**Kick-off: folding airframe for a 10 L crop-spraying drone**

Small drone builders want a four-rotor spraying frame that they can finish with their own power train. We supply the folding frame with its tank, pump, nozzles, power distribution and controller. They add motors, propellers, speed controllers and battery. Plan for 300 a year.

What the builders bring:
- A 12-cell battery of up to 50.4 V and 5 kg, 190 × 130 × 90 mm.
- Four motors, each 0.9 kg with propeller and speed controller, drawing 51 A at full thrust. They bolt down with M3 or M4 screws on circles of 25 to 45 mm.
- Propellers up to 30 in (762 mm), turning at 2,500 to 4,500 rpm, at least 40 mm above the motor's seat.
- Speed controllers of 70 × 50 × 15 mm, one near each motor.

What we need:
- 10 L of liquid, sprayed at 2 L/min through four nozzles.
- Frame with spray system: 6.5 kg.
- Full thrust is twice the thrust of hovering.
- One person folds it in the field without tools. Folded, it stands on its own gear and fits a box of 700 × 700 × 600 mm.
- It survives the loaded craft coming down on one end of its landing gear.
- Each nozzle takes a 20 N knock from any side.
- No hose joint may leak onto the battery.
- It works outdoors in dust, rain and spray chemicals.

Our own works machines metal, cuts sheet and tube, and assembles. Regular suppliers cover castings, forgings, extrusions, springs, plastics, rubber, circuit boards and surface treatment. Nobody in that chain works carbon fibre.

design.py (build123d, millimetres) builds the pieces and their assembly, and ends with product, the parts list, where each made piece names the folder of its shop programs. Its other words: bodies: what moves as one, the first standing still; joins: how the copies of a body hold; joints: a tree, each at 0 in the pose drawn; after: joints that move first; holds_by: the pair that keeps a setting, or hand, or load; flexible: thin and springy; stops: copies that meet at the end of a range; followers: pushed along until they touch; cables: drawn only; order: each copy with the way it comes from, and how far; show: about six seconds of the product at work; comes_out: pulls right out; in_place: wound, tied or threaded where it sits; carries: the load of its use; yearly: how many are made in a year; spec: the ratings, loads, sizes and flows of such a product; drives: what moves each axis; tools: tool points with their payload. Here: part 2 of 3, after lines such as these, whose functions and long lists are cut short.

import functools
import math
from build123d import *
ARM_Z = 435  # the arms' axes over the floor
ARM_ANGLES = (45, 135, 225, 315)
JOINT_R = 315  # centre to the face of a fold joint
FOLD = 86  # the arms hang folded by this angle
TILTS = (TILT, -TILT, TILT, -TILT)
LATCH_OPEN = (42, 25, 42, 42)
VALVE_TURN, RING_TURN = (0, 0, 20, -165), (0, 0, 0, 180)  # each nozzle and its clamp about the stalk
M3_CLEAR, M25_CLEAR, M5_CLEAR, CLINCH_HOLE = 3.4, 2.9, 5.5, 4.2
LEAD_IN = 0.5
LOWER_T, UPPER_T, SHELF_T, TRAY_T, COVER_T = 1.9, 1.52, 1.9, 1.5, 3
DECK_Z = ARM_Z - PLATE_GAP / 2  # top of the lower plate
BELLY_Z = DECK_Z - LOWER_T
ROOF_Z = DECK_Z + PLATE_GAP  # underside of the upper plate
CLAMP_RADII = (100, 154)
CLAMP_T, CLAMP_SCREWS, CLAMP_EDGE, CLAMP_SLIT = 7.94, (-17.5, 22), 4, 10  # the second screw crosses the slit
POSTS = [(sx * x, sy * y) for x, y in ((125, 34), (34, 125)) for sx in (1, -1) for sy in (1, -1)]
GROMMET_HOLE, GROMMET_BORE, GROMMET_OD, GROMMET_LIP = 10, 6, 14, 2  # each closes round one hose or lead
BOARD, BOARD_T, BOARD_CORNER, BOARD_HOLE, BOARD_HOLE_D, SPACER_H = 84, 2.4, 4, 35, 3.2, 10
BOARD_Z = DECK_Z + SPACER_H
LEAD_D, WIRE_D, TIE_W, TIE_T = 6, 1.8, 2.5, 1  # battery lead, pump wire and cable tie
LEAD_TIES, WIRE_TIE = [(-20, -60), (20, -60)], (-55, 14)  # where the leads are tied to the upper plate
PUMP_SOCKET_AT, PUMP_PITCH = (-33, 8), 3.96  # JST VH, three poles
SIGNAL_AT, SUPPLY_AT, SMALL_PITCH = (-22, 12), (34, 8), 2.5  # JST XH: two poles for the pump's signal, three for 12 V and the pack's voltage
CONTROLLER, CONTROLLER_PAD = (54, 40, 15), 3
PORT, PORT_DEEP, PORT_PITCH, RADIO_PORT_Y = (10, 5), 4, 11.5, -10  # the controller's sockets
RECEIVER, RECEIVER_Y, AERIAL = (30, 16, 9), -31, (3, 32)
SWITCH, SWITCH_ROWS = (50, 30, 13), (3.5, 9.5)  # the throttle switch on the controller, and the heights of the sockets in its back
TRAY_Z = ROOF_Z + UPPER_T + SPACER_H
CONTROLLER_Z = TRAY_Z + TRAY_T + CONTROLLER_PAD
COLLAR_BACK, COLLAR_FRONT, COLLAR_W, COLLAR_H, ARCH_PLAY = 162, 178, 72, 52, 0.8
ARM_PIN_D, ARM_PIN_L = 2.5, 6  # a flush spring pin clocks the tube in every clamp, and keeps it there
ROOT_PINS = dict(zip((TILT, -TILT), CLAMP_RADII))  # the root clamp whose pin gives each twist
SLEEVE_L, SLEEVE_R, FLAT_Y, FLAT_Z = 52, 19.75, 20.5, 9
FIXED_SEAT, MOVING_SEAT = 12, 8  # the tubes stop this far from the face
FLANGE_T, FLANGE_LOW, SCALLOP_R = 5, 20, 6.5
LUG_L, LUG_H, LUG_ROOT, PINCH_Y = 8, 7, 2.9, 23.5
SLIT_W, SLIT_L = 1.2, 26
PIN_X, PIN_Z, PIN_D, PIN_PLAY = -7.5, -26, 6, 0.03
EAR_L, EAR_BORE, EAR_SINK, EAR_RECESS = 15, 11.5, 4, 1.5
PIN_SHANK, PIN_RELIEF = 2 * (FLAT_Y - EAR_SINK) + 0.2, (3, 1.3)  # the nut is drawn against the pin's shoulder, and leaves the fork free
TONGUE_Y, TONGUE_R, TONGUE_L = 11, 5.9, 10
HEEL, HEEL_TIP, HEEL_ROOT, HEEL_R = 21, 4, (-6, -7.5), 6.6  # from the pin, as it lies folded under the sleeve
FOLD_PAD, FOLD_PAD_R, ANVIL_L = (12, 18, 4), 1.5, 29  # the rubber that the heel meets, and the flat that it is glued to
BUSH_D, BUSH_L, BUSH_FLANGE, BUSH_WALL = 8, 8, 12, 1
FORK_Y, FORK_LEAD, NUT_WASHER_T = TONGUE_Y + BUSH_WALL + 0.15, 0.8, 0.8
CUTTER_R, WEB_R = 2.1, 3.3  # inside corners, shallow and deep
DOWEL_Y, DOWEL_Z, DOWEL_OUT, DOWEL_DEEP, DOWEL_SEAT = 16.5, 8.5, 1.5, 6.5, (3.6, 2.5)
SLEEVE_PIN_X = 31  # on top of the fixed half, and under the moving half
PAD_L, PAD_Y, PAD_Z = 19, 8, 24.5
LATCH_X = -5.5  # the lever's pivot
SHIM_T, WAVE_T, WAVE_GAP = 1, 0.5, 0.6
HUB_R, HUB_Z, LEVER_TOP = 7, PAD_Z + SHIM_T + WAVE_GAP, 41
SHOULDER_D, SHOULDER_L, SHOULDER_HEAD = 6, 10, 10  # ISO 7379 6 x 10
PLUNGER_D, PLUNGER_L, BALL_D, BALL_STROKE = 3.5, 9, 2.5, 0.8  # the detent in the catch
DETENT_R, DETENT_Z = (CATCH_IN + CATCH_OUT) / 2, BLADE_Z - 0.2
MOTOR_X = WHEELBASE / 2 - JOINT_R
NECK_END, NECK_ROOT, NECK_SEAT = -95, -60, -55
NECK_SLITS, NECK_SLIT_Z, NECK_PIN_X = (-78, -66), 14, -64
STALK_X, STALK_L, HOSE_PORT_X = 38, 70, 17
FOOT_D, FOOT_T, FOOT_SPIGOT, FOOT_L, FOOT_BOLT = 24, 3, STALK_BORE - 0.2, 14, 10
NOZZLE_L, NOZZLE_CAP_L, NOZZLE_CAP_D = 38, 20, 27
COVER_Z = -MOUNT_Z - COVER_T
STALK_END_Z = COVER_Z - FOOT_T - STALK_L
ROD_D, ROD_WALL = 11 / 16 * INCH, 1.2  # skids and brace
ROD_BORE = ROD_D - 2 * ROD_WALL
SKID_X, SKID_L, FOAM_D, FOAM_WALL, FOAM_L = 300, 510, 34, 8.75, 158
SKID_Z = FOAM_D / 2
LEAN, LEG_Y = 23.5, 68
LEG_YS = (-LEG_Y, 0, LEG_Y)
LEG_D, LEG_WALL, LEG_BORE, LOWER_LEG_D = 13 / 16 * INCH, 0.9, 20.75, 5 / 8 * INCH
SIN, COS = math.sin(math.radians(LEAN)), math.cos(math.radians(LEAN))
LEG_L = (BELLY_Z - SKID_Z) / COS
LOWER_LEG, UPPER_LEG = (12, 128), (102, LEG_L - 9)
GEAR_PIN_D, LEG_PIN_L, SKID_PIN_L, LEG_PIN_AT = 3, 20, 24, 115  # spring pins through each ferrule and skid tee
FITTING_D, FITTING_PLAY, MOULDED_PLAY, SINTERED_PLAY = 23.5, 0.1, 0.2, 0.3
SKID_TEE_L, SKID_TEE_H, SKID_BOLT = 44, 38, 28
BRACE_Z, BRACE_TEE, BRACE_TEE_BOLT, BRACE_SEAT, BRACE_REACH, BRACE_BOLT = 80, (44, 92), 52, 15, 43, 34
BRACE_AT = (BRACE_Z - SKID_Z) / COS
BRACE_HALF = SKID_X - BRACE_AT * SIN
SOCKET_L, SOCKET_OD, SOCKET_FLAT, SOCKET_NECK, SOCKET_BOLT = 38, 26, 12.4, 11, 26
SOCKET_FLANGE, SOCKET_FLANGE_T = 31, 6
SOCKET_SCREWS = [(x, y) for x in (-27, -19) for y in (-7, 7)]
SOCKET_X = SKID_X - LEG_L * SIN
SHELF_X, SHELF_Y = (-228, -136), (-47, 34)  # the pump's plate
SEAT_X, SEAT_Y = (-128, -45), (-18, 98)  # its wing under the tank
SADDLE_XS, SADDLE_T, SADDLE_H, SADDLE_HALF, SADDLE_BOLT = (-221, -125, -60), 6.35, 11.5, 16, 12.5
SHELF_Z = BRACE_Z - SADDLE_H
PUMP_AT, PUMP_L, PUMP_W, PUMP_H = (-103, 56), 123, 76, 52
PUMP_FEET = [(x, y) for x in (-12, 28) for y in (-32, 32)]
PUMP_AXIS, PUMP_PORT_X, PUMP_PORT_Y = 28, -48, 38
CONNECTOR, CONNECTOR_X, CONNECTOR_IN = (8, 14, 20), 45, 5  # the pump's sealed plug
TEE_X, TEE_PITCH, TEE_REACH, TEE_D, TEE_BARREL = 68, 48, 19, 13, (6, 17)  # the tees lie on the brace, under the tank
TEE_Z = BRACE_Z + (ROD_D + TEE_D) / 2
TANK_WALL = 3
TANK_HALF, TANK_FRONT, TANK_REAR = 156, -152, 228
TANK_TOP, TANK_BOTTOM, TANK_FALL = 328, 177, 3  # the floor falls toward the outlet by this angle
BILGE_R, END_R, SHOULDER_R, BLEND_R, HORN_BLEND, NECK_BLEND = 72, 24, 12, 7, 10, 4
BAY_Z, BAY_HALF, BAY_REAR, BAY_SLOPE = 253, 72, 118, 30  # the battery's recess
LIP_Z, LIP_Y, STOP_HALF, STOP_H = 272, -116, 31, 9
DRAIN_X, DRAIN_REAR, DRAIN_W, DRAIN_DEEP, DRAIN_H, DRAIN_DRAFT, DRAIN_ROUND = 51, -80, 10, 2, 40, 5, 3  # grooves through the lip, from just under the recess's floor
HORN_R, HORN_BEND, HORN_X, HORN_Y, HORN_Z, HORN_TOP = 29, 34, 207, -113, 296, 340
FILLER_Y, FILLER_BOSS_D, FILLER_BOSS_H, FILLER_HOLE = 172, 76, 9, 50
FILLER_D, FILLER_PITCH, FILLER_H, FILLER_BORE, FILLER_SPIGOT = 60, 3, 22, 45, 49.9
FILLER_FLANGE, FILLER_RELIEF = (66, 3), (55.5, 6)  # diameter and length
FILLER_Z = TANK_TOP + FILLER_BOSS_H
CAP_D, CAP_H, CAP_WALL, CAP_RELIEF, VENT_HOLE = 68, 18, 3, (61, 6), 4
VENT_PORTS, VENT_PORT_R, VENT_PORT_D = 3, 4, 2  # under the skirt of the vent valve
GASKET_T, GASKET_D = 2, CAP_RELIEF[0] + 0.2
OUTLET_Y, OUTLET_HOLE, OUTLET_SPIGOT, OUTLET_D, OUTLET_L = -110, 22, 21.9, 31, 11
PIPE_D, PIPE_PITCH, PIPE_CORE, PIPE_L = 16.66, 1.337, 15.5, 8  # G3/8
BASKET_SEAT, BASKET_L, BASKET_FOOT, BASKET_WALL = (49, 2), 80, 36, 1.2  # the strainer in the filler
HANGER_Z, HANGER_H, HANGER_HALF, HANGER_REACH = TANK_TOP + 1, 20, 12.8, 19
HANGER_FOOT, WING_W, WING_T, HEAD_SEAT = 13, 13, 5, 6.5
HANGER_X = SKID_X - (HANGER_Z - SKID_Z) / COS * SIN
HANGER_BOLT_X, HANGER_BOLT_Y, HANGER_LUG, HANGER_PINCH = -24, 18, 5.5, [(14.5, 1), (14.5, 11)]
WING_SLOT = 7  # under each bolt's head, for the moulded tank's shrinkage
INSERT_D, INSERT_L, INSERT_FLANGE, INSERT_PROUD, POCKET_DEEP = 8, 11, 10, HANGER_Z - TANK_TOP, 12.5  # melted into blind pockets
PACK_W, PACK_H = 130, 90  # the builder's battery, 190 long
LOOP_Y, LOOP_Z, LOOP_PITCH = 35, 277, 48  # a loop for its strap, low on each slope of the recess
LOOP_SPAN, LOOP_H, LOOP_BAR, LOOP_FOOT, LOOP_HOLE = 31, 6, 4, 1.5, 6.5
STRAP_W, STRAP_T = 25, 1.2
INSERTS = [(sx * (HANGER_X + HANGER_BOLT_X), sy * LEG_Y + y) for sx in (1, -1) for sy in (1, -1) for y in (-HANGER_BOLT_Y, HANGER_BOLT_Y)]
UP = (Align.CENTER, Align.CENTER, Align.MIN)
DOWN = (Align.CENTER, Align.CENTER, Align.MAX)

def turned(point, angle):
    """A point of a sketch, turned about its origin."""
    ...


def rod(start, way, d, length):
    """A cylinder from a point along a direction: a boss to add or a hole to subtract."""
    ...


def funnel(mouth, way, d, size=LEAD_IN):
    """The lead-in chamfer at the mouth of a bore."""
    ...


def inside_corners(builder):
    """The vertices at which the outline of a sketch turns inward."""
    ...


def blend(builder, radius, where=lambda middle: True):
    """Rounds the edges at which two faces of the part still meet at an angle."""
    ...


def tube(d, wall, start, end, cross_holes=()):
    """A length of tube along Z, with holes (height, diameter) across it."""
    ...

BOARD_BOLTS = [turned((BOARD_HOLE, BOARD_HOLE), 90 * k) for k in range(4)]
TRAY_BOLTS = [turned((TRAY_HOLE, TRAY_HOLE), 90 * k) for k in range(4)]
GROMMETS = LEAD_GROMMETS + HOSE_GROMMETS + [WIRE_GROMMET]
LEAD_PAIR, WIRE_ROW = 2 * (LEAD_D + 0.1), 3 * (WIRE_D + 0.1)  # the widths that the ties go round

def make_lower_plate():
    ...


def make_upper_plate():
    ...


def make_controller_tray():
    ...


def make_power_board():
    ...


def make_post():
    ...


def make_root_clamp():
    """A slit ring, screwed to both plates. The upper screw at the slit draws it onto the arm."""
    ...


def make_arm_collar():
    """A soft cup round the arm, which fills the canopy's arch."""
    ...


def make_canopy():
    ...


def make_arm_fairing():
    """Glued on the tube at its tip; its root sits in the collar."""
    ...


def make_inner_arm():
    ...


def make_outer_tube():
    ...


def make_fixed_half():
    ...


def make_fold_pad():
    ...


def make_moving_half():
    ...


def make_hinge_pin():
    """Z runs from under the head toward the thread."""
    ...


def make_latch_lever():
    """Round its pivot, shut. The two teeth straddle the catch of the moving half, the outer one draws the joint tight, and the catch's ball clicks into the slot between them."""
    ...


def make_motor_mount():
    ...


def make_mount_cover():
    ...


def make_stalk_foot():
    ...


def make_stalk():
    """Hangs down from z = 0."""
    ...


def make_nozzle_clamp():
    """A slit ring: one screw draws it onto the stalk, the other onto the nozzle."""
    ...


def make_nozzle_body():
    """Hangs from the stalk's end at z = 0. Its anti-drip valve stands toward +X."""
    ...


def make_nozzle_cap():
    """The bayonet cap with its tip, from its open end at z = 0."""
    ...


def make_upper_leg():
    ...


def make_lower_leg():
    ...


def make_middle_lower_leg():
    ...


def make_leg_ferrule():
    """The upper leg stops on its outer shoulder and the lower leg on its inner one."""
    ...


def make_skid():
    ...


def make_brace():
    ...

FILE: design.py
def make_skid_foam():
    return tube(FOAM_D, FOAM_WALL, 0, FOAM_L)


def skid_tee_bores():
    """The skid's bore in two halves, and the leg's, with a port for the glue under its shoulder."""
    d = ROD_D + MOULDED_PLAY
    halves = [rod((0, 0, 0), (0, s, 0), d, SKID_TEE_L / 2) for s in (1, -1)]
    port = rod((0, 0, 0), (0, 0, 1), LOWER_LEG_D - 2 * ROD_WALL, LOWER_LEG[0]) - rod((0, -d, 0), (0, 1, 0), d, 2 * d)
    return [*halves, rod((0, 0, LOWER_LEG[0]), (0, 0, 1), LOWER_LEG_D + MOULDED_PLAY, SKID_TEE_H - LOWER_LEG[0]) + port]


def make_skid_tee(drilled=True):
    with BuildPart() as tee:
        add(rod((0, -SKID_TEE_L / 2, 0), (0, 1, 0), FITTING_D, SKID_TEE_L))
        add(rod((0, 0, 0), (0, 0, 1), FITTING_D - 0.4, SKID_TEE_H))
        for s in (1, -1):
            add(Solid.make_cone(4.2, 3.8, 3.5, Plane((s * 9, 0, SKID_BOLT), z_dir=(s, 0, 0))))  # seats of the bolt and nut
        add(skid_tee_bores(), mode=Mode.SUBTRACT)
        if drilled:
            add([rod((-FITTING_D, 0, z), (1, 0, 0), d, 2 * FITTING_D) for z, d in ((SKID_BOLT, M3_CLEAR), (0, GEAR_PIN_D))], mode=Mode.SUBTRACT)
    return tee.part


INWARD = Vector(-COS, 0, SIN)  # level, in a leg's own frame
UPRIGHT = Vector(SIN, 0, COS)


def make_brace_tee():
    mid, bore, leg = Vector(0, 0, BRACE_AT), ROD_D + SINTERED_PLAY, LOWER_LEG_D + SINTERED_PLAY
    with BuildPart() as tee:
        add(rod((0, 0, BRACE_TEE[0]), (0, 0, 1), FITTING_D, BRACE_TEE[1] - BRACE_TEE[0]))
        add(rod(mid, INWARD, FITTING_D - 0.4, BRACE_REACH))
        add([rod((0, 0, 0), (0, 0, 1), leg, BRACE_TEE[1]), rod(mid + INWARD * (BRACE_SEAT - 0.2), INWARD, bore, BRACE_REACH)], mode=Mode.SUBTRACT)
        add([funnel((0, 0, BRACE_TEE[0]), (0, 0, 1), leg), funnel(mid + INWARD * BRACE_REACH, -INWARD, bore)], mode=Mode.SUBTRACT)
        add(rod((-FITTING_D, 0, BRACE_TEE_BOLT), (1, 0, 0), M3_CLEAR, 2 * FITTING_D), mode=Mode.SUBTRACT)
        add(rod(mid + INWARD * BRACE_BOLT - UPRIGHT * 13, UPRIGHT, M3_CLEAR, 26), mode=Mode.SUBTRACT)
    return tee.part


ALONG_LEG = Plane((0, 0, 0), x_dir=(COS, 0, SIN), z_dir=(-SIN, 0, COS))  # a right-hand leg's frame


def on_leg(across, along):
    """A point of a side view, given across a leg and along it."""
    return turned((across, along), LEAN)


def make_leg_socket():
    """Round the point where the leg's axis meets the lower plate."""
    down, w = -ALONG_LEG.z_dir, SOCKET_FLAT
    with BuildPart() as socket:
        with BuildSketch(Plane.XZ) as side:
            Polygon((w / COS, 0), (-w / COS, 0), on_leg(-w, -SOCKET_L), on_leg(w, -SOCKET_L), align=None)
            Rectangle(SOCKET_FLANGE, SOCKET_FLANGE_T, align=(Align.MAX, Align.MAX))
            fillet(inside_corners(side), WEB_R)
        extrude(amount=SOCKET_OD / 2 + 0.25, both=True)
        with BuildSketch(ALONG_LEG.offset(-SOCKET_NECK)):
            Rectangle(2 * w + 1, 30)
            Circle(SOCKET_OD / 2, mode=Mode.SUBTRACT)
        extrude(amount=-SOCKET_L, mode=Mode.SUBTRACT)
        mouth = down * SOCKET_L
        add([rod(mouth, -down, LEG_BORE, SOCKET_L - LEG_L + UPPER_LEG[1]), funnel(mouth, -down, LEG_BORE)], mode=Mode.SUBTRACT)
        add(rod(down * SOCKET_BOLT - ALONG_LEG.x_dir * 13, ALONG_LEG.x_dir, M3_CLEAR, 26), mode=Mode.SUBTRACT)
        add([rod((x, y, 0), (0, 0, -1), 3, SOCKET_FLANGE_T + 1) for x, y in SOCKET_SCREWS], mode=Mode.SUBTRACT)
    return socket.part


def make_tank_clamp():
    """Round the point where the leg's axis meets its underside. The tank hangs from the two wings of its foot."""
    w, heel = HANGER_HALF, HANGER_BOLT_X - WING_W / 2
    with BuildPart() as clamp:
        with BuildSketch(Plane.XZ) as side:
            instep = ((HANGER_FOOT * COS - HANGER_H) / SIN, HANGER_FOOT)
            Polygon((heel, 0), (HANGER_REACH / COS, 0), on_leg(HANGER_REACH, HANGER_H - 4), on_leg(HANGER_REACH - 4, HANGER_H), instep, (heel, HANGER_FOOT), align=None)
            fillet(side.vertices().sort_by_distance((*instep, 0))[0], 6.6)
        extrude(amount=w, both=True)
        with BuildSketch(ALONG_LEG.offset(-15)):
            with BuildSketch(mode=Mode.PRIVATE) as sleeve:
                Circle(w)
                Rectangle(30, 2 * HANGER_LUG, align=(Align.MIN, Align.CENTER))
                fillet(inside_corners(sleeve), 5)
            Rectangle(25, 40, align=(Align.MIN, Align.CENTER))
            add(sleeve.sketch, mode=Mode.SUBTRACT)
        extrude(amount=50, mode=Mode.SUBTRACT)
        with BuildSketch():
            with Locations((HANGER_BOLT_X, 0)):
                SlotCenterToCenter(2 * HANGER_BOLT_Y, WING_W, rotation=90)
            with Locations((HANGER_BOLT_X, -HANGER_BOLT_Y), (HANGER_BOLT_X, HANGER_BOLT_Y)):
                SlotOverall(WING_SLOT, M5_CLEAR, rotation=90, mode=Mode.SUBTRACT)
        extrude(amount=WING_T)
        add(rod(ALONG_LEG.z_dir * -15, ALONG_LEG.z_dir, LEG_BORE, 50), mode=Mode.SUBTRACT)
        add(funnel(ALONG_LEG.z_dir * HANGER_H, -ALONG_LEG.z_dir, LEG_BORE), mode=Mode.SUBTRACT)
        with BuildSketch(ALONG_LEG.offset(-15)):
            Rectangle(30, SLIT_W, align=(Align.MIN, Align.CENTER))
        extrude(amount=50, mode=Mode.SUBTRACT)
        for across, along in HANGER_PINCH:
            x, z = on_leg(across, along)
            add([rod((x, 0, z), (0, -1, 0), M3_CLEAR, w), rod((x, 0, z), (0, 1, 0), 3, w), rod((x, -HANGER_LUG, z), (0, -1, 0), HEAD_SEAT, w)], mode=Mode.SUBTRACT)
    return clamp.part


def make_brace_clamp():
    """A slit block on the brace; its two bolts also hold the pump's plate."""
    with BuildPart() as clamp:
        with BuildSketch():
            RectangleRounded(2 * SADDLE_HALF, 2 * SADDLE_H, 1)
            Circle((ROD_D + FITTING_PLAY) / 2, mode=Mode.SUBTRACT)
            Rectangle(ROD_D, SLIT_W, align=(Align.MIN, Align.CENTER), mode=Mode.SUBTRACT)
        extrude(amount=SADDLE_T / 2, both=True)
        add([rod((s * SADDLE_BOLT, -SADDLE_H, 0), (0, 1, 0), M3_CLEAR, 2 * SADDLE_H) for s in (1, -1)], mode=Mode.SUBTRACT)
    return clamp.part


SHELF_BOLTS = [(x, s * SADDLE_BOLT) for x in SADDLE_XS for s in (1, -1)] + [(PUMP_AT[0] + x, PUMP_AT[1] + y) for x, y in PUMP_FEET]
SHELF_SPARE = [(-207, -28), (-185, -39)]  # spare holes


def make_pump_plate():
    with BuildPart() as plate:
        with BuildSketch() as outline:
            Polygon((SHELF_X[0], SHELF_Y[0]), (SHELF_X[1], SHELF_Y[0]), (SHELF_X[1], SEAT_Y[0]), (SEAT_X[1], SEAT_Y[0]),
                    (SEAT_X[1], SEAT_Y[1]), (SEAT_X[0], SEAT_Y[1]), (SEAT_X[0], SHELF_Y[1]), (SHELF_X[0], SHELF_Y[1]), align=None)
            fillet(outline.vertices(), 4)
            with Locations(*SHELF_BOLTS, *SHELF_SPARE):
                Circle(M3_CLEAR / 2, mode=Mode.SUBTRACT)
        extrude(amount=-SHELF_T)
    return plate.part


# ================================================================ Tank

FALL = math.tan(math.radians(TANK_FALL))
OUTLET = Plane((0, OUTLET_Y, TANK_BOTTOM + (OUTLET_Y - TANK_FRONT) * FALL), x_dir=(-1, 0, 0), z_dir=(0, FALL, -1))  # Z points out of the tank


def battery_bay(inset):
    """The recess in the tank's top: sloping sides, and a low lip at its open end."""
    slope, top = math.radians(BAY_SLOPE), TANK_TOP + 30
    with BuildPart() as bay:
        with BuildSketch(Plane.YZ) as side:
            floor, lip, rear = BAY_Z - inset, LIP_Z - inset, BAY_REAR + inset
            ramp = LIP_Y - inset * math.tan(math.radians(22.5))
            Polygon((TANK_FRONT - 30, top), (TANK_FRONT - 30, lip), (ramp, lip), (ramp + lip - floor, floor), (rear, floor), (rear, top), align=None)
            corner = lambda y, z: side.vertices().sort_by_distance((y, z, 0))[0]
            fillet(corner(ramp, lip), 18 - inset)
            fillet([corner(ramp + lip - floor, floor), corner(rear, floor)], 18 + inset)
        extrude(amount=TANK_HALF, both=True)
        with BuildSketch(Plane.XZ):
            wide = lambda z: BAY_HALF + inset / math.cos(slope) + (z - BAY_Z) * math.tan(slope)
            Polygon((-wide(200), 200), (wide(200), 200), (wide(top), top), (-wide(top), top), align=None)
        extrude(amount=300, both=True, mode=Mode.INTERSECT)
        fillet([e for e in bay.edges() if e.center().Z < top - 1 and e.center().Y > TANK_FRONT - 29 and abs(e.center().X) > 1], 14 + inset)
    return bay.part


def drain_grooves(inset):
    """Through the lip, on each side of the battery's stop. They fall toward the tank's front."""
    foot = DRAIN_W / 2 + inset
    mouth = foot + DRAIN_H * math.tan(math.radians(DRAIN_DRAFT))
    with BuildPart() as grooves:
        with BuildSketch(Plane.XZ.offset(-DRAIN_REAR - inset)) as section:
            with Locations(*[(s * DRAIN_X, BAY_Z - DRAIN_DEEP - inset) for s in (1, -1)]):
                Polygon((-foot, 0), (foot, 0), (mouth, DRAIN_H), (-mouth, DRAIN_H), align=None)
            fillet(section.vertices().group_by(Axis.Y)[0], DRAIN_ROUND + inset)
        extrude(amount=100, dir=(0, -1, -FALL))
    return grooves.part


def horn(inset):
    """The right-hand lobe: an elbow that ends in a shut neck."""
    r, heel = HORN_R - inset, HORN_X - HORN_BEND
    with BuildPart() as lobe:
        with BuildSketch(Plane.YZ.offset(heel)) as section:
            with Locations((HORN_Y, HORN_Z)):
                Circle(r)
        revolve(axis=Axis((heel, 0, HORN_Z + HORN_BEND), (0, -1, 0)), revolution_arc=90)
        extrude(section.sketch, heel - TANK_HALF + END_R, (-1, 0, 0))
        add(rod((HORN_X, HORN_Y, HORN_Z + HORN_BEND), (0, 0, 1), 2 * r, HORN_TOP - inset - HORN_Z - HORN_BEND))
        fillet(lobe.faces().sort_by(Axis.Z)[-1].edges(), 6 - inset)
    return lobe.part


@functools.cache
def tank_body(inset):
    """The tank as one solid, inset from its outer face."""
    with BuildPart() as body:
        with BuildSketch(Plane.XZ.offset(-TANK_FRONT - inset)) as section:
            with Locations((0, TANK_BOTTOM + inset)):
                Rectangle(2 * (TANK_HALF - inset), 200, align=(Align.CENTER, Align.MIN))
            fillet(section.vertices().group_by(Axis.Y)[0], BILGE_R - inset)
        extrude(amount=(TANK_REAR - TANK_FRONT - 2 * inset) * math.hypot(1, FALL), dir=(0, 1, FALL))
        split(bisect_by=Plane.XY.offset(TANK_TOP - inset), keep=Keep.BOTTOM)
        ends = body.faces().sort_by(Axis.Y)
        fillet([e for f in (ends[0], ends[-1]) for e in f.edges() if e.center().Z < TANK_TOP - inset - 1], END_R - inset)
        fillet(body.faces().sort_by(Axis.Z)[-1].edges(), SHOULDER_R - inset)
        add(battery_bay(inset), mode=Mode.SUBTRACT)
        blend(body, BLEND_R + 2 - inset)
        add([horn(inset), mirror(horn(inset), Plane.YZ, mode=Mode.PRIVATE)])
        with BuildPart() as stop:  # the battery's stop, on the lip
            with Locations((0, (TANK_FRONT + LIP_Y) / 2 + 1, LIP_Z - 12)):
                Box(2 * (STOP_HALF - inset), 19 - 2 * inset, 12 + STOP_H - inset, align=UP)
            fillet(stop.edges().filter_by(lambda e: e.center().Z > LIP_Z - 11), 6 - inset)
        with BuildPart() as neck:
            add(rod((0, FILLER_Y, TANK_TOP - 10), (0, 0, 1), FILLER_BOSS_D - 2 * inset, 10 + FILLER_BOSS_H - inset))
            fillet(neck.edges().sort_by(Axis.Z)[-1], 3.5 - inset)
        blend(body, HORN_BLEND + inset, lambda p: abs(p.X) > BAY_HALF)
        blend(body, BLEND_R - 1 + inset, lambda p: p.Y < 0)
        blend(body, NECK_BLEND + inset)
        add(drain_grooves(inset), mode=Mode.SUBTRACT)
    return body.part


SLOPE = Pos(BAY_HALF + (LOOP_Z - BAY_Z) * math.tan(math.radians(BAY_SLOPE)), 0, LOOP_Z) * Rot(0, BAY_SLOPE - 90, 0)  # Z points out of the right-hand slope
LOOPS = [Pos(0, LOOP_Y) * Rot(0, 0, turn) * SLOPE for turn in (0, 180)]
LOOP_SEATS = [loop * Pos(0, s * LOOP_PITCH / 2) for loop in LOOPS for s in (1, -1)]
INSERT_SEATS = [Pos(x, y, TANK_TOP) for x, y in INSERTS] + LOOP_SEATS


def insert_pocket(grow=0):
    """A blind pocket in the tank's face at z = 0; grown by the wall, it is the boss that closes round it."""
    with BuildPart() as pocket:
        Cylinder(INSERT_D / 2 + grow, POCKET_DEEP + grow, align=DOWN)
        fillet(pocket.edges().sort_by(Axis.Z)[0], 1 + grow)
        if grow:
            split(bisect_by=Plane.XY.offset(-grow / 2), keep=Keep.BOTTOM)
    return pocket.part


def make_tank():
    with BuildPart() as tank:
        add(tank_body(0))
        add(tank_body(TANK_WALL), mode=Mode.SUBTRACT)
        boss, pocket = insert_pocket(TANK_WALL), insert_pocket()
        add([seat * boss for seat in INSERT_SEATS])
        add([seat * pocket for seat in INSERT_SEATS], mode=Mode.SUBTRACT)
        add(rod((0, FILLER_Y, FILLER_Z), (0, 0, -1), FILLER_HOLE, 8), mode=Mode.SUBTRACT)
        add(rod(OUTLET.origin + OUTLET.z_dir, -OUTLET.z_dir, OUTLET_HOLE, 8), mode=Mode.SUBTRACT)
    return tank.part


def make_filler_neck():
    """Spin-welded onto the tank's boss at z = 0; threaded M60 x 3. The strainer's rim lies in its mouth."""
    with BuildPart() as neck:
        Cylinder(FILLER_D / 2, FILLER_H, align=UP)
        chamfer(neck.edges().sort_by(Axis.Z)[-1], FILLER_PITCH / 2)
        add(tube(FILLER_D + 1, (FILLER_D + 1 - FILLER_RELIEF[0]) / 2, FILLER_FLANGE[1], FILLER_FLANGE[1] + FILLER_RELIEF[1]), mode=Mode.SUBTRACT)
        Cylinder(FILLER_FLANGE[0] / 2, FILLER_FLANGE[1], align=UP)
        Cylinder(FILLER_SPIGOT / 2, TANK_WALL, align=DOWN)
        Cylinder(FILLER_BORE / 2, 3 * FILLER_H, mode=Mode.SUBTRACT)
        add(rod((0, 0, FILLER_H), (0, 0, -1), *BASKET_SEAT), mode=Mode.SUBTRACT)
    return neck.part


def make_filler_cap():
    """From its rim at z = 0; knurled outside. The thread's relief keeps the gasket."""
    with BuildPart() as cap:
        Cylinder(CAP_D / 2, CAP_H + CAP_WALL, align=UP)
        chamfer(cap.edges().sort_by(Axis.Z)[-1], 1.5)
        Cylinder(FILLER_D / 2, CAP_H, align=UP, mode=Mode.SUBTRACT)
        add(rod((0, 0, CAP_H), (0, 0, -1), *CAP_RELIEF), mode=Mode.SUBTRACT)
        Cylinder(VENT_HOLE / 2, CAP_H + CAP_WALL, align=UP, mode=Mode.SUBTRACT)  # takes the vent valve
        with PolarLocations(VENT_PORT_R, VENT_PORTS):
            Cylinder(VENT_PORT_D / 2, CAP_H + CAP_WALL, align=UP, mode=Mode.SUBTRACT)
    return cap.part


def make_cap_gasket():
    return tube(GASKET_D, (GASKET_D - FILLER_BORE) / 2, 0, GASKET_T)


def make_outlet_boss():
    """Spin-welded into the tank's floor; Z points out of the tank. Tapped G3/8 for the elbow, which stays in for good."""
    with BuildPart() as boss:
        Cylinder(OUTLET_D / 2, OUTLET_L, align=UP)
        Cylinder(OUTLET_SPIGOT / 2, TANK_WALL, align=DOWN)
        chamfer([boss.edges().sort_by(Axis.Z)[k] for k in (0, -1)], LEAD_IN)
        for d, deep in ((PIPE_D, PIPE_L + 2), (PIPE_CORE, OUTLET_L + TANK_WALL)):
            add(rod((0, 0, OUTLET_L), (0, 0, -1), d, deep), mode=Mode.SUBTRACT)
    return boss.part


# ================================================================ Bought parts

def cap_screw(d, length):
    """ISO 4762"""
    head, key = {2.5: (4.5, 2), 3: (5.5, 2.5), 5: (8.5, 4)}[d]
    with BuildPart() as screw:
        Cylinder(head / 2, d, align=UP)
        chamfer(screw.edges().sort_by(Axis.Z)[-1], 0.1 * d)
        Cylinder(d / 2, length, align=DOWN)
        chamfer(screw.edges().sort_by(Axis.Z)[0], 0.12 * d)
        with BuildSketch(Plane.XY.offset(d)):
            RegularPolygon(key / 2, 6, major_radius=False)
        extrude(amount=-0.55 * d, mode=Mode.SUBTRACT)
    return screw.part


def button_screw(d, length):
    """ISO 7380"""
    head, high, key = {2.5: (4.7, 1.4, 1.5), 3: (5.7, 1.65, 2), 5: (9.5, 2.75, 3)}[d]
    with BuildPart() as screw:
        with BuildSketch(Plane.XZ):
            with BuildLine():
                Polyline((0.2 * head, high), (0, high), (0, -length), (0.38 * d, -length), (d / 2, 0.12 * d - length), (d / 2, 0), (head / 2, 0), (head / 2, 0.15 * high))
                RadiusArc((head / 2, 0.15 * high), (0.2 * head, high), -0.6 * head)
            make_face()
        revolve(axis=Axis.Z)
        with BuildSketch(Plane.XY.offset(high)):
            RegularPolygon(key / 2, 6, major_radius=False)
        extrude(amount=-0.6 * high, mode=Mode.SUBTRACT)
    return screw.part


def lock_nut(d):
    """ISO 10511"""
    flats, hexagon, high = {3: (5.5, 2.4, 4), 4: (7, 3.2, 5)}[d]
    with BuildPart() as nut:
        with BuildSketch():
            RegularPolygon(flats / 2, 6, major_radius=False)
        extrude(amount=hexagon)
        Cylinder(0.47 * flats, high, align=UP)
        chamfer(nut.edges().sort_by(Axis.Z)[-1], 0.4)
        Cylinder(d / 2, high, align=UP, mode=Mode.SUBTRACT)
    return nut.part


def washer(bore, d, thick):
    return tube(d, (d - bore) / 2, 0, thick)


def cable_tie(width, deep):
    """Through two holes of the upper plate and round the leads under it, which run along Y; z = 0 is the plate's underside."""
    with BuildPart() as tie:
        with BuildSketch(Plane.XZ):
            with BuildSketch(mode=Mode.PRIVATE) as loop:
                with Locations((0, UPPER_T)):
                    Rectangle(width, UPPER_T + deep, align=(Align.CENTER, Align.MAX))
                fillet(loop.vertices().group_by(Axis.Y)[0], deep / 2)
            offset(loop.sketch, TIE_T)
            add(loop.sketch, mode=Mode.SUBTRACT)
        extrude(amount=TIE_W / 2, both=True)
        with Locations((0, 0, UPPER_T)):
            Box(3.6, 4.7, 5, align=UP)
    return tie.part


def make_lead_tie():
    return cable_tie(LEAD_PAIR, LEAD_D + 0.1)


def make_wire_tie():
    return cable_tie(WIRE_ROW, WIRE_D + 0.1)


def make_tee_tie():
    """Round the brace, which runs along X, and the tee that lies on it."""
    with BuildPart() as tie:
        with BuildSketch(Plane.YZ):
            with BuildSketch(mode=Mode.PRIVATE) as loop:
                with BuildLine():
                    low, high, rise = ROD_D / 2, TEE_D / 2, TEE_Z - BRACE_Z
                    lean = math.degrees(math.asin((low - high) / rise))
                    (y0, z0), (y1, z1) = turned((low, 0), lean), turned((high, 0), lean)
                    ThreePointArc((-y0, z0), (0, -low), (y0, z0))
                    ThreePointArc((-y1, rise + z1), (0, rise + high), (y1, rise + z1))
                    for s in (1, -1):
                        Line((s * y0, z0), (s * y1, rise + z1))
                make_face()
            offset(loop.sketch, TIE_T)
            add(loop.sketch, mode=Mode.SUBTRACT)
        extrude(amount=TIE_W / 2, both=True)
        with Locations((0, 0, -low - TIE_T / 2)):
            Box(4.7, 3.6, 4.5, align=DOWN)
    return tie.part


def make_clamp_bolt():
    return cap_screw(3, 20)


def make_cross_bolt():
    return cap_screw(3, 30)


def make_pinch_screw():
    return cap_screw(3, 14)


def make_frame_screw():
    return cap_screw(3, 10)


def make_socket_screw():
    return cap_screw(3, 8)


def make_spacer_screw():
    return cap_screw(3, 6)


def make_ring_screw():
    return cap_screw(2.5, 8)


def make_tank_bolt():
    return cap_screw(5, 16)


def make_canopy_screw():
    return button_screw(3, 10)


def make_stalk_screw():
    return button_screw(3, 6)


def make_cover_screw():
    return button_screw(2.5, 8)


def make_foot_screw():
    return button_screw(5, 10)


def make_lock_nut():
    return lock_nut(3)


def make_hinge_nut():
    return lock_nut(4)


def make_canopy_nut():
    """A self-clinching nut; its shank lies under z = 0."""
    with BuildPart() as nut:
        Cylinder(6.3 / 2, 1.5, align=UP)
        Cylinder(CLINCH_HOLE / 2, 0.9, align=DOWN)
        Cylinder(3 / 2, 4, mode=Mode.SUBTRACT)
    return nut.part


def make_hinge_bush():
    """Its flange seats on z = 0."""
    with BuildPart() as bush:
        Cylinder(BUSH_D / 2, BUSH_L - BUSH_WALL, align=DOWN)
        chamfer(bush.edges().sort_by(Axis.Z)[0], 0.3)
        Cylinder(BUSH_FLANGE / 2, BUSH_WALL, align=UP)
        Cylinder(PIN_D / 2, 3 * BUSH_L, mode=Mode.SUBTRACT)
        fillet(bush.faces().sort_by(Axis.Z)[-1].inner_wires()[0].edges(), 0.9 * BUSH_WALL)
    return bush.part


def make_hinge_nut_washer():
    return washer(4.3, 9, NUT_WASHER_T)


def make_latch_washer():
    return washer(6.1, 12, SHIM_T)


def make_wave_washer():
    """Drawn flat. It is 1.3 high or more when free, and is squeezed to 0.6 under the lever, or 0.5 to 1 with all tolerances."""
    return washer(6.4, 12, WAVE_T)


def make_detent_plunger():
    """Its rolled lip, at z = 0, keeps the ball."""
    with BuildPart() as body:
        Cylinder(PLUNGER_D / 2, PLUNGER_L, align=DOWN)
        chamfer(body.edges().filter_by(GeomType.CIRCLE), 0.2)
        Cylinder(BALL_D / 2 - 0.02, 0.15, align=DOWN, mode=Mode.SUBTRACT)
        add(rod((0, 0, -0.15), (0, 0, -1), BALL_D + 0.1, PLUNGER_L - 1), mode=Mode.SUBTRACT)  # room for its spring
    return body.part


def make_detent_ball():
    with BuildPart() as ball:
        with Locations((0, 0, BALL_STROKE - BALL_D / 2)):
            Sphere(BALL_D / 2)
    return ball.part


def spring_pin(d, length):
    """ISO 8752, as it sits in its drilled hole; it is 0.3 to 0.5 larger when free."""
    with BuildPart() as pin:
        add(tube(d, 0.2 * d, 0, length))
        chamfer(pin.edges().filter_by(GeomType.CIRCLE).group_by(SortBy.RADIUS)[-1], 0.1 * d)
        Box(0.12 * d, d, 3 * length, align=(Align.CENTER, Align.MAX, Align.CENTER), mode=Mode.SUBTRACT)
    return pin.part


def make_face_pin():
    return spring_pin(3, DOWEL_OUT + DOWEL_DEEP)


def make_arm_pin():
    return spring_pin(ARM_PIN_D, ARM_PIN_L)


def make_leg_pin():
    return spring_pin(GEAR_PIN_D, LEG_PIN_L)


def make_skid_pin():
    return spring_pin(GEAR_PIN_D, SKID_PIN_L)


def make_spacer():
    return washer(3, 6, SPACER_H)


def make_latch_screw():
    """ISO 7379; the shoulder seats on z = 0."""
    with BuildPart() as screw:
        with BuildSketch(Plane.XZ):
            r, head, top = SHOULDER_D / 2 - 0.01, SHOULDER_HEAD / 2, SHOULDER_L + 4.5
            Polygon((0, -9.5), (2, -9.5), (2.5, -9), (2.5, -2.4), (1.93, -2.4), (1.93, 0), (r, 0), (r, SHOULDER_L), (head, SHOULDER_L), (head, top - 0.4), (head - 0.4, top), (0, top), align=None)
        revolve(axis=Axis.Z)
        with BuildSketch(Plane.XY.offset(top)):
            RegularPolygon(3 / 2, 6, major_radius=False)
        extrude(amount=-2.4, mode=Mode.SUBTRACT)
    return screw.part


def make_tank_insert():
    """Pressed in hot, up to its flange. Its knurls stand 0.25 over the pocket's wall and melt into it; they are not drawn"""
    with BuildPart() as insert:
        Cylinder(INSERT_D / 2, INSERT_L, align=DOWN)
        chamfer(insert.edges().sort_by(Axis.Z)[0], LEAD_IN)
        Cylinder(INSERT_FLANGE / 2, INSERT_PROUD, align=UP)
        Cylinder(5 / 2, 3 * INSERT_L, mode=Mode.SUBTRACT)
    return insert.part


def make_strap_loop():
    """A footman loop, along Y; its two feet stand on z = 0."""
    with BuildPart() as loop:
        with BuildLine(Plane.YZ) as bridge:
            FilletPolyline((-LOOP_SPAN / 2, 0), (-LOOP_SPAN / 2, LOOP_H), (LOOP_SPAN / 2, LOOP_H), (LOOP_SPAN / 2, 0), radius=2.5)
        with BuildSketch():
            with Locations((0, -LOOP_SPAN / 2)):
                Circle(LOOP_BAR / 2)
        sweep(path=bridge.wire())
        with BuildSketch():
            with PolarLocations(LOOP_PITCH / 2 - 3, 2, 90):
                SlotCenterToCenter(6, 11)
            with PolarLocations(LOOP_PITCH / 2, 2, 90):
                Circle(LOOP_HOLE / 2, mode=Mode.SUBTRACT)
        extrude(amount=LOOP_FOOT)
    return loop.part


def make_battery_strap():
    """Drawn as it is set for the pack: over it, and round the bar of each loop."""
    bar, eye = (SLOPE * Pos(0, 0, INSERT_PROUD + LOOP_H)).position, LOOP_BAR / 2 + 0.1
    with BuildPart() as strap:
        with BuildSketch(Plane.XZ):
            with BuildLine():
                side = [(bar.X - eye - STRAP_T / 2, bar.Z), (PACK_W / 2 + STRAP_T, BAY_Z + PACK_H + STRAP_T)]
                FilletPolyline(*side, *[(-x, z) for x, z in reversed(side)], radius=5)
                offset(amount=STRAP_T / 2, side=Side.BOTH)
            make_face()
            with Locations((bar.X, bar.Z), (-bar.X, bar.Z)):
                Circle(eye + STRAP_T + 0.1)
                Circle(eye, mode=Mode.SUBTRACT)
        extrude(amount=STRAP_W / 2, both=True)
    return strap.part


def make_grommet():
    with BuildPart() as grommet:
        Cylinder(GROMMET_OD / 2, GROMMET_LIP, align=UP)
        fillet(grommet.edges().sort_by(Axis.Z)[-1], 0.6 * GROMMET_LIP)
        with Locations((0, 0, -LOWER_T)):
            Cone(GROMMET_HOLE / 2 - 0.5, GROMMET_HOLE / 2 + 1, GROMMET_LIP, align=DOWN)
        Cylinder(GROMMET_HOLE / 2, LOWER_T, align=DOWN)
        Cylinder(GROMMET_BORE / 2, 20, mode=Mode.SUBTRACT)
    return grommet.part


def make_skid_plug():
    """Its three ribs are drawn as the tube has bent them."""
    with BuildPart() as plug:
        Cylinder(ROD_D / 2, 2, align=UP)
        Cylinder(ROD_BORE / 2 - 1, 12, align=DOWN)
        chamfer([plug.edges().sort_by(Axis.Z)[k] for k in (0, -1)], LEAD_IN)
        with Locations(*[(0, 0, -3 * k) for k in (1, 2, 3)]):
            Cylinder(ROD_BORE / 2 + 0.02, 1, align=DOWN)
        Cylinder(ROD_BORE / 2 - 2.5, 12, align=DOWN, mode=Mode.SUBTRACT)
    return plug.part


def push_in_tee(run, branch):
    """The run lies along X and the branch toward +Y. Each port has a release collar."""
    ports = (((1, 0, 0), run), ((-1, 0, 0), run), ((0, 1, 0), branch))
    with BuildPart() as tee:
        Box(*[2 * TEE_BARREL[0]] * 2, TEE_D - 3)
        for way, d in ports:
            at = lambda reach: Vector(way) * reach
            add([rod(at(TEE_BARREL[0]), way, TEE_D, TEE_BARREL[1] - TEE_BARREL[0]), rod(at(TEE_BARREL[1]), way, d + 1.6, 1), rod(at(TEE_REACH - 1), way, TEE_D - 1, 1)])
        for way, d in ports:
            add([rod((0, 0, 0), way, d - 2, 8), rod(Vector(way) * 7, way, d + 0.1, TEE_REACH)], mode=Mode.SUBTRACT)
    return tee.part


def make_branch_tee():
    return push_in_tee(6, 8)


def make_main_tee():
    return push_in_tee(8, 8)


ELBOW_AXIS, ELBOW_REACH = 18, 30

def make_outlet_elbow():
    """Push-in elbow for 12 mm hose; its G3/8 stud points to -Z from the seat."""
    with BuildPart() as elbow:
        with BuildSketch():
            RegularPolygon(20 / 2, 6, major_radius=False)
        extrude(amount=6)
        Cylinder(PIPE_D / 2, PIPE_L, align=DOWN)
        chamfer(elbow.edges().sort_by(Axis.Z)[0], 0.8)
        add([rod((0, 0, 6), (0, 0, 1), 19, ELBOW_AXIS - 6), rod((-9.8, 0, ELBOW_AXIS), (1, 0, 0), 21, ELBOW_REACH + 6.8)])
        add([rod((0, 0, -PIPE_L), (0, 0, 1), 8.4, ELBOW_AXIS + 10), rod((-4, 0, ELBOW_AXIS), (1, 0, 0), 9, 20), rod((7, 0, ELBOW_AXIS), (1, 0, 0), 12.2, 30)], mode=Mode.SUBTRACT)
    return elbow.part


def make_elbow_collar():
    with BuildPart() as collar:
        add(rod((ELBOW_REACH - 3, 0, ELBOW_AXIS), (1, 0, 0), 18, 3))
        add(rod((0, 0, ELBOW_AXIS), (1, 0, 0), 12.2, ELBOW_REACH), mode=Mode.SUBTRACT)
    return collar.part


def make_strainer():
    """A basket that hangs in the filler by its rim, whose top is z = 0, and lifts out of a full tank. Its cage is drawn without the mesh"""
    (rim, thick), mouth = BASKET_SEAT, FILLER_BORE / 2 - 0.3
    with BuildPart() as basket:
        with BuildSketch(Plane.XZ):
            Polygon((0, -BASKET_L), (BASKET_FOOT / 2, -BASKET_L), (mouth, -thick), (rim / 2 - 0.2, -thick), (rim / 2 - 0.2, 0), (mouth - BASKET_WALL, 0),
                    (BASKET_FOOT / 2 - BASKET_WALL, BASKET_WALL - BASKET_L), (0, BASKET_WALL - BASKET_L), align=None)
        revolve(axis=Axis.Z)
        with Locations((0, 0, 5 - BASKET_L)), PolarLocations(BASKET_FOOT / 2, 4):
            Box(14, 20, BASKET_L - FILLER_H - 10, align=UP, mode=Mode.SUBTRACT)
    return basket.part


def make_vent_valve():
    """An umbrella valve: suction lifts its skirt off the cap's air ports. z = 0 is the cap's inner face."""
    with BuildPart() as valve:
        with BuildSketch(Plane.XZ):
            Polygon((0, -1.5), (3, -1.5), (6, -0.5), (6, 0), (2, 0), (2, CAP_WALL), (2.8, CAP_WALL), (1.5, CAP_WALL + 2), (0, CAP_WALL + 2), align=None)
        revolve(axis=Axis.Z)
    return valve.part


def make_pump_housing():
    """Brushless three-chamber diaphragm pump, standing on z = 0 with its head toward -X."""
    end, axis = PUMP_L / 2, (1, 0, 0)
    with BuildPart() as pump:
        with Locations((8, 0, 0)):
            Box(52, PUMP_W, 3, align=UP)
            Box(46, 24, 8, align=UP)
        add([rod((-22, 0, PUMP_AXIS), axis, 2 * (PUMP_H - PUMP_AXIS), end + 22), rod((-34, 0, PUMP_AXIS), axis, 42, 12)])
        with BuildSketch(Plane.YZ.offset(-end)) as head:
            with Locations((0, PUMP_AXIS + 3)):
                RegularPolygon(21, 3, major_radius=False, rotation=-90)
            fillet(head.vertices(), 14)
        extrude(amount=end - 34)
        add([rod((PUMP_PORT_X, -PUMP_PORT_Y, PUMP_AXIS), (0, 1, 0), 17, 2 * PUMP_PORT_Y), rod((PUMP_PORT_X, PUMP_PORT_Y - 7, PUMP_AXIS), (0, 0, 1), 13, 22)])
        add([rod((PUMP_PORT_X, 0, PUMP_H - 4), (0, 0, 1), 16, 8), rod((PUMP_PORT_X, 0, PUMP_H + 4), (0, 0, 1), 8, 3)])  # the relief valve's cap
        with Locations((CONNECTOR_X, 0, PUMP_H - 3)):  # the socket of its lead
            Box(CONNECTOR[0] + 3, CONNECTOR[1] + 3, CONNECTOR_IN + 3, align=UP)
            with Locations((0, 0, 3)):
                Box(*CONNECTOR, align=UP, mode=Mode.SUBTRACT)
        add([rod((PUMP_PORT_X, -PUMP_PORT_Y, PUMP_AXIS), (0, 1, 0), 12.2, 16), rod((PUMP_PORT_X, -PUMP_PORT_Y, PUMP_AXIS), (0, 1, 0), 8, 2 * PUMP_PORT_Y - 3),
             rod((PUMP_PORT_X, PUMP_PORT_Y - 7, PUMP_AXIS), (0, 0, 1), 6.5, 22), rod((PUMP_PORT_X, PUMP_PORT_Y - 7, PUMP_AXIS + 9), (0, 0, 1), 8.1, 13)], mode=Mode.SUBTRACT)
        add([rod((-36, 0, PUMP_AXIS), axis, 30, 16), rod((-20, 0, PUMP_AXIS), axis, 6.05, 70), rod((-10, 0, PUMP_AXIS), axis, 29, 48)], mode=Mode.SUBTRACT)
        add(rod((-28, 0, 0), (0, 0, 1), 3, PUMP_AXIS), mode=Mode.SUBTRACT)  # weep hole
        add([rod((x, y, 0), (0, 0, 1), M3_CLEAR, 3) for x, y in PUMP_FEET], mode=Mode.SUBTRACT)
    return pump.part


def make_pump_rotor():
    """The motor's rotor, with the eccentric that rocks the pistons."""
    with BuildPart() as rotor:
        add([rod((-25, 0, PUMP_AXIS), (1, 0, 0), 6, 74), rod((-9.9, 0, PUMP_AXIS), (1, 0, 0), 28, 47.8), rod((-32, 0, PUMP_AXIS + 1.5), (1, 0, 0), 22, 8)])
    return rotor.part


def make_pump_connector():
    with BuildPart() as plug:
        Box(*CONNECTOR, align=UP)
        with Locations((CONNECTOR[0] / 2, 0, CONNECTOR_IN + 1)):  # its latch
            Box(4, 5, 9, align=UP)
    return plug.part


def make_pump_socket():
    with BuildPart() as socket:
        Box(8.5, 3 * PUMP_PITCH, 3.2, align=UP)
        with Locations((3.5, 0, 0)):
            Box(1.5, 2.5 * PUMP_PITCH, 9.4, align=UP)
    return socket.part


def make_pump_plug():
    with BuildPart() as plug:
        with Locations((-1, 0, 3.2)):
            Box(7.5, 3 * PUMP_PITCH, 13, align=UP)
    return plug.part


def make_controller_pad():
    with BuildPart() as pad:
        Box(CONTROLLER[0] - 4, CONTROLLER[1] - 4, CONTROLLER_PAD, align=UP)
    return pad.part


def make_controller():
    """In its ends: the supply with the pack's voltage, the receiver, the pump, and the satellite receiver with compass. In its back: the four throttle signals."""
    (length, width, high), (port_w, port_h) = CONTROLLER, PORT
    with BuildPart() as case:
        Box(*CONTROLLER, align=UP)
        fillet(case.edges().filter_by(Axis.Z), 3)
        chamfer(case.faces().sort_by(Axis.Z)[-1].edges(), 1)
        with Locations(*[(s * length / 2, y, high / 2) for s, y in ((1, SUPPLY_AT[1]), (1, RADIO_PORT_Y), (-1, SIGNAL_AT[1]), (-1, RADIO_PORT_Y))]):
            Box(2 * PORT_DEEP, port_w, port_h, mode=Mode.SUBTRACT)
        with Locations((0, width / 2, high / 2)), GridLocations(PORT_PITCH, 0, len(ARM_ANGLES), 1):
            Box(port_w, 2 * PORT_DEEP, port_h, mode=Mode.SUBTRACT)
    return case.part


def make_throttle_switch():
    """Glued on the controller. In its back: the controller's four throttle signals below, and the speed controllers above. In its front: the receiver."""
    (_, width, high), (port_w, port_h) = SWITCH, PORT
    with BuildPart() as case:
        Box(*SWITCH, align=UP)
        fillet(case.edges().filter_by(Axis.Z), 1.5)
        for z in SWITCH_ROWS:
            with Locations((0, width / 2, z)), GridLocations(PORT_PITCH, 0, len(ARM_ANGLES), 1):
                Box(port_w, 2 * PORT_DEEP, port_h, mode=Mode.SUBTRACT)
        with Locations((0, -width / 2, high / 2)):
            Box(port_w, 2 * PORT_DEEP, port_h, mode=Mode.SUBTRACT)
    return case.part


def make_receiver():
    """Its aerial points to -X, and the controller's socket to +X. The throttle switch's socket is on top."""
    length, width, high = RECEIVER
    with BuildPart() as case:
        Box(*RECEIVER, align=UP)
        fillet(case.edges().filter_by(Axis.Z), 1.5)
        add(rod((-length / 2, 0, high / 2), (-1, 0, 0), *AERIAL))
        with Locations((length / 2, 0, high / 2)):
            Box(2 * PORT_DEEP, *PORT, mode=Mode.SUBTRACT)
        with Locations((0, 0, high)):
            Box(*PORT, 2 * PORT_DEEP, mode=Mode.SUBTRACT)
    return case.part


# ================================================================ Places

def spot(place, x, y, z):
    """A point of a piece, in the product."""
    return (place * Pos(x, y, z)).position


def way(place, x, y, z):
    """A direction of a piece, in the product."""
    return [round(v, 6) for v in spot(place, x, y, z) - place.position]


def facing(point, direction):
    """A place whose Z points along the direction."""
    return Plane(point, z_dir=direction).location


FLIP = Rot(180, 0, 0)
ROOTS = [Pos(0, 0, ARM_Z) * Rot(0, 0, a) for a in ARM_ANGLES]
ARM_TUBES = [root * Rot(tilt, 0, 0) * Plane.YZ.location for root, tilt in zip(ROOTS, TILTS)]
JOINTS = [root * Pos(JOINT_R, 0, 0) * Rot(tilt, 0, 0) for root, tilt in zip(ROOTS, TILTS)]
OUTERS = [joint * Pos(PIN_X, 0, PIN_Z) * Rot(0, FOLD, 0) * Pos(-PIN_X, 0, -PIN_Z) for joint in JOINTS]
PIVOTS = [joint * Pos(LATCH_X, 0, 0) for joint in JOINTS]
DETENTS = [outer * Pos(LATCH_X + DETENT_R, 0, DETENT_Z) for outer in OUTERS]
MOUNTS = [outer * Pos(MOTOR_X, 0, 0) for outer in OUTERS]
STALKS = [mount * Pos(STALK_X, 0, COVER_Z) for mount in MOUNTS]
TIPS = [mount * Pos(STALK_X, 0, STALK_END_Z) for mount in MOUNTS]
NOZZLES = [tip * Rot(0, 0, turn) for tip, turn in zip(TIPS, VALVE_TURN)]
RINGS = [tip * Rot(0, 0, turn) for tip, turn in zip(TIPS, RING_TURN)]
SIDES = [Rot(0, 0, 0), Rot(0, 0, 180)]  # right, left
LEGS = [side * Pos(SKID_X, y, SKID_Z) * Rot(0, -LEAN, 0) for side in SIDES for y in LEG_YS]
MIDDLE_LEGS, END_LEGS = LEGS[1::3], [leg for k, leg in enumerate(LEGS) if k % 3 != 1]
SKID_ENDS = [side * facing((SKID_X, s * SKID_L / 2, SKID_Z), (0, s, 0)) for side in SIDES for s in (1, -1)]
HANGERS = [side * Pos(HANGER_X, y, HANGER_Z) for side in SIDES for y in (-LEG_Y, LEG_Y)]
PUMP = Pos(*PUMP_AT, SHELF_Z)
TEES = [Pos(TEE_X + s * TEE_PITCH, 0, TEE_Z) * Rot(0, 0, 90 * s) for s in (-1, 1, 0)]  # left, right, and the main one between them
TEE_TIES = [Pos(TEE_X + x + s * sum(TEE_BARREL) / 2, 0, BRACE_Z) for x, s in ((-TEE_PITCH, 1), (TEE_PITCH, -1), (0, 1))]
CAP = Pos(0, FILLER_Y, FILLER_Z + FILLER_H + GASKET_T - 0.3 - CAP_H)  # the gasket is squeezed by 0.3
ELBOW = OUTLET.location * Pos(0, 0, OUTLET_L)
PLUG = Pos(*PUMP_SOCKET_AT, BOARD_Z + BOARD_T)
RADIO = Pos(0, RECEIVER_Y, TRAY_Z + TRAY_T)
# Each arm's pins, at the mouths of their holes and pointing in: root clamp, fixed half, moving half, and the mount's two
ARM_PINS = [[root * facing((ROOT_PINS[tilt], CLAMP_SCREWS[0] - CLAMP_EDGE, 0), (0, 1, 0)), joint * facing((-SLEEVE_PIN_X, 0, SLEEVE_R), (0, 0, -1)),
             outer * facing((SLEEVE_PIN_X, 0, -SLEEVE_R), (0, 0, 1)), *[mount * facing((NECK_PIN_X, s * FLAT_Y, 0), (0, -s, 0)) for s in (1, -1)]]
            for tilt, root, joint, outer, mount in zip(TILTS, ROOTS, JOINTS, OUTERS, MOUNTS)]


def through(place, middle, direction, grip):
    """The places of a bolt and its nut, on each side of a grip."""
    middle, direction = Vector(middle), Vector(direction)
    return place * facing(middle + direction * grip / 2, direction), place * facing(middle - direction * grip / 2, -direction)


SKID_BOLTS = [through(leg, (0, 0, SKID_BOLT), (1, 0, 0), 25) for leg in LEGS]
LEG_BOLTS = [through(leg, (0, 0, LEG_L - SOCKET_BOLT), (1, 0, 0), 2 * SOCKET_FLAT) for leg in LEGS]
BRACE_TEE_BOLTS = [through(leg, (0, 0, BRACE_TEE_BOLT), (1, 0, 0), FITTING_D) for leg in MIDDLE_LEGS]
BRACE_BOLTS = [through(side, (BRACE_HALF - BRACE_BOLT, 0, BRACE_Z), (0, 0, -1), FITTING_D - 0.4) for side in SIDES]
SADDLE_BOLTS = [through(Pos(x, y), (0, 0, BRACE_Z - SHELF_T / 2), (0, 0, 1), 2 * SADDLE_H + SHELF_T) for x, y in SHELF_BOLTS[:2 * len(SADDLE_XS)]]
CROSS_BOLTS = SKID_BOLTS + LEG_BOLTS + BRACE_TEE_BOLTS + BRACE_BOLTS + SADDLE_BOLTS
PINCHES = [place * Pos(x, s * PINCH_Y, LUG_H) for places, x in ((JOINTS, LUG_L / 2 - SLEEVE_L), (OUTERS, SLEEVE_L - LUG_L / 2), (MOUNTS, NECK_END + LUG_L / 2)) for place in places for s in (1, -1)]

if __name__ == "__main__":
    lock, frame_screw, spacer_screw, socket_screw = make_lock_nut(), make_frame_screw(), make_spacer_screw(), make_socket_screw()

    def copies(make, places):
        piece = make()
        return [place * piece for place in places]

    assembly = Compound(children=[
        Pos(0, 0, BELLY_Z) * make_lower_plate(),  # Lower plate-1
        Pos(0, 0, ROOF_Z) * make_upper_plate(),  # Upper plate-1
        Pos(0, 0, DECK_Z) * make_canopy(),  # Canopy-1
        Pos(0, 0, TRAY_Z) * make_controller_tray(),  # Controller tray-1
        Pos(0, 0, BOARD_Z) * make_power_board(),  # Power board-1
        Pos(0, 0, TRAY_Z + TRAY_T) * make_controller_pad(),  # Controller pad-1
        Pos(0, 0, CONTROLLER_Z) * make_controller(),  # Controller-1
        Pos(0, 0, CONTROLLER_Z + CONTROLLER[2]) * make_throttle_switch(),  # Throttle switch-1
        RADIO * make_receiver(),  # Receiver-1
        PLUG * make_pump_socket(),  # Pump socket-1
        PLUG * make_pump_plug(),  # Pump plug-1
        *copies(make_post, [Pos(x, y, DECK_Z) for x, y in POSTS]),  # Post
        *copies(make_root_clamp, [root * Plane.YZ.offset(r).location for root in ROOTS for r in CLAMP_RADII]),  # Root clamp
        *copies(make_spacer, [Pos(x, y, DECK_Z) for x, y in BOARD_BOLTS] + [Pos(x, y, TRAY_Z - SPACER_H) for x, y in TRAY_BOLTS]),  # Spacer
        *copies(make_grommet, [Pos(x, y, DECK_Z) for x, y in GROMMETS]),  # Grommet
        *copies(make_lead_tie, [Pos(x, y, ROOF_Z) for x, y in LEAD_TIES]),  # Lead tie
        Pos(*WIRE_TIE, ROOF_Z) * Rot(0, 0, 90) * make_wire_tie(),  # Wire tie-1
        *copies(make_branch_tee, TEES[:2]),  # Branch tee
        TEES[2] * make_main_tee(),  # Main tee-1
        *copies(make_tee_tie, TEE_TIES),  # Tee tie
        *copies(make_inner_arm, ARM_TUBES),  # Inner arm
        *copies(make_arm_fairing, ROOTS),  # Arm fairing
        *copies(make_arm_pin, [pin for pins in ARM_PINS for pin in pins]),  # Arm pin
        *copies(make_arm_collar, [root * Plane.YZ.offset(COLLAR_BACK).location for root in ROOTS]),  # Arm collar
        *copies(make_fixed_half, JOINTS),  # Fixed half
        *copies(make_face_pin, [joint * facing((DOWEL_OUT, s * DOWEL_Y, DOWEL_Z), (-1, 0, 0)) for joint in JOINTS for s in (1, -1)]),  # Face pin
        *copies(make_fold_pad, [joint * Pos(PIN_X - HEEL + FOLD_PAD[0] / 2, 0, -FLANGE_LOW - FOLD_PAD[2]) for joint in JOINTS]),  # Fold pad
        *copies(make_latch_washer, [pivot * Pos(0, 0, PAD_Z) for pivot in PIVOTS]),  # Latch washer
        *copies(make_wave_washer, [pivot * Pos(0, 0, (PAD_Z + SHIM_T + HUB_Z - WAVE_T) / 2) for pivot in PIVOTS]),  # Wave washer
        *copies(make_latch_lever, [pivot * Rot(0, 0, -turn) for pivot, turn in zip(PIVOTS, LATCH_OPEN)]),  # Latch lever
        *copies(make_latch_screw, [pivot * Pos(0, 0, PAD_Z) for pivot in PIVOTS]),  # Latch screw
        *copies(make_hinge_pin, [joint * facing((PIN_X, EAR_SINK - FLAT_Y, PIN_Z), (0, 1, 0)) for joint in JOINTS]),  # Hinge pin
        *copies(make_hinge_nut_washer, [joint * facing((PIN_X, EAR_SINK - FLAT_Y + PIN_SHANK, PIN_Z), (0, 1, 0)) for joint in JOINTS]),  # Hinge nut washer
        *copies(make_hinge_nut, [joint * facing((PIN_X, EAR_SINK - FLAT_Y + PIN_SHANK + NUT_WASHER_T, PIN_Z), (0, 1, 0)) for joint in JOINTS]),  # Hinge nut
        *copies(make_hinge_bush, [outer * facing((PIN_X, s * TONGUE_Y, PIN_Z), (0, s, 0)) for outer in OUTERS for s in (1, -1)]),  # Hinge bush
        *copies(make_moving_half, OUTERS),  # Moving half
        *copies(make_detent_plunger, DETENTS),  # Detent plunger
        *copies(make_detent_ball, DETENTS),  # Detent ball
        *copies(make_outer_tube, [outer * Plane.YZ.offset(MOVING_SEAT).location for outer in OUTERS]),  # Outer tube
        *copies(make_motor_mount, MOUNTS),  # Motor mount
        *copies(make_mount_cover, [mount * Pos(0, 0, COVER_Z) for mount in MOUNTS]),  # Mount cover
        *copies(make_stalk_foot, STALKS),  # Stalk foot
        *copies(make_stalk, [stalk * Pos(0, 0, -FOOT_T) for stalk in STALKS]),  # Stalk
        *copies(make_nozzle_clamp, RINGS),  # Nozzle clamp
        *copies(make_nozzle_body, NOZZLES),  # Nozzle body
        *copies(make_nozzle_cap, [nozzle * Pos(0, 0, 4 - NOZZLE_L) for nozzle in NOZZLES]),  # Nozzle cap
        *copies(make_leg_socket, [side * Pos(SOCKET_X, y, BELLY_Z) for side in SIDES for y in LEG_YS]),  # Leg socket
        *copies(make_upper_leg, LEGS),  # Upper leg
        *copies(make_lower_leg, END_LEGS),  # Lower leg
        *copies(make_middle_lower_leg, MIDDLE_LEGS),  # Middle lower leg
        *copies(make_leg_ferrule, LEGS),  # Leg ferrule
        *copies(make_leg_pin, [leg * facing((-LEG_PIN_L / 2, 0, LEG_PIN_AT), (1, 0, 0)) for leg in LEGS]),  # Leg pin
        *copies(make_skid_tee, LEGS),  # Skid tee
        *copies(make_skid_pin, [leg * facing((-SKID_PIN_L / 2, 0, 0), (1, 0, 0)) for leg in LEGS]),  # Skid pin
        *copies(make_skid, [leg * Rot(-90, 0, 0) for leg in MIDDLE_LEGS]),  # Skid
        *copies(make_skid_foam, [end * Pos(0, 0, 2 - FOAM_L) for end in SKID_ENDS]),  # Skid foam
        *copies(make_skid_plug, SKID_ENDS),  # Skid plug
        *copies(make_brace_tee, MIDDLE_LEGS),  # Brace tee
        Pos(0, 0, BRACE_Z) * Rot(0, 90, 0) * make_brace(),  # Brace-1
        *copies(make_brace_clamp, [Plane.YZ.offset(x).location * Pos(0, BRACE_Z) for x in SADDLE_XS]),  # Brace clamp
        Pos(0, 0, SHELF_Z) * make_pump_plate(),  # Pump plate-1
        PUMP * make_pump_housing(),  # Pump housing-1
        PUMP * make_pump_rotor(),  # Pump rotor-1
        PUMP * Pos(CONNECTOR_X, 0, PUMP_H) * make_pump_connector(),  # Pump connector-1
        Location() * make_tank(),  # Tank-1
        *copies(make_tank_clamp, HANGERS),  # Tank clamp
        *copies(make_tank_insert, INSERT_SEATS),  # Tank insert
        *copies(make_strap_loop, [loop * Pos(0, 0, INSERT_PROUD) for loop in LOOPS]),  # Strap loop
        *copies(make_foot_screw, [seat * Pos(0, 0, INSERT_PROUD + LOOP_FOOT) for seat in LOOP_SEATS]),  # Loop screw
        Pos(0, LOOP_Y) * make_battery_strap(),  # Battery strap-1
        OUTLET.location * make_outlet_boss(),  # Outlet boss-1
        Pos(0, FILLER_Y, FILLER_Z + FILLER_H) * make_strainer(),  # Strainer-1
        ELBOW * make_outlet_elbow(),  # Outlet elbow-1
        ELBOW * make_elbow_collar(),  # Elbow collar-1
        Pos(0, FILLER_Y, FILLER_Z) * make_filler_neck(),  # Filler neck-1
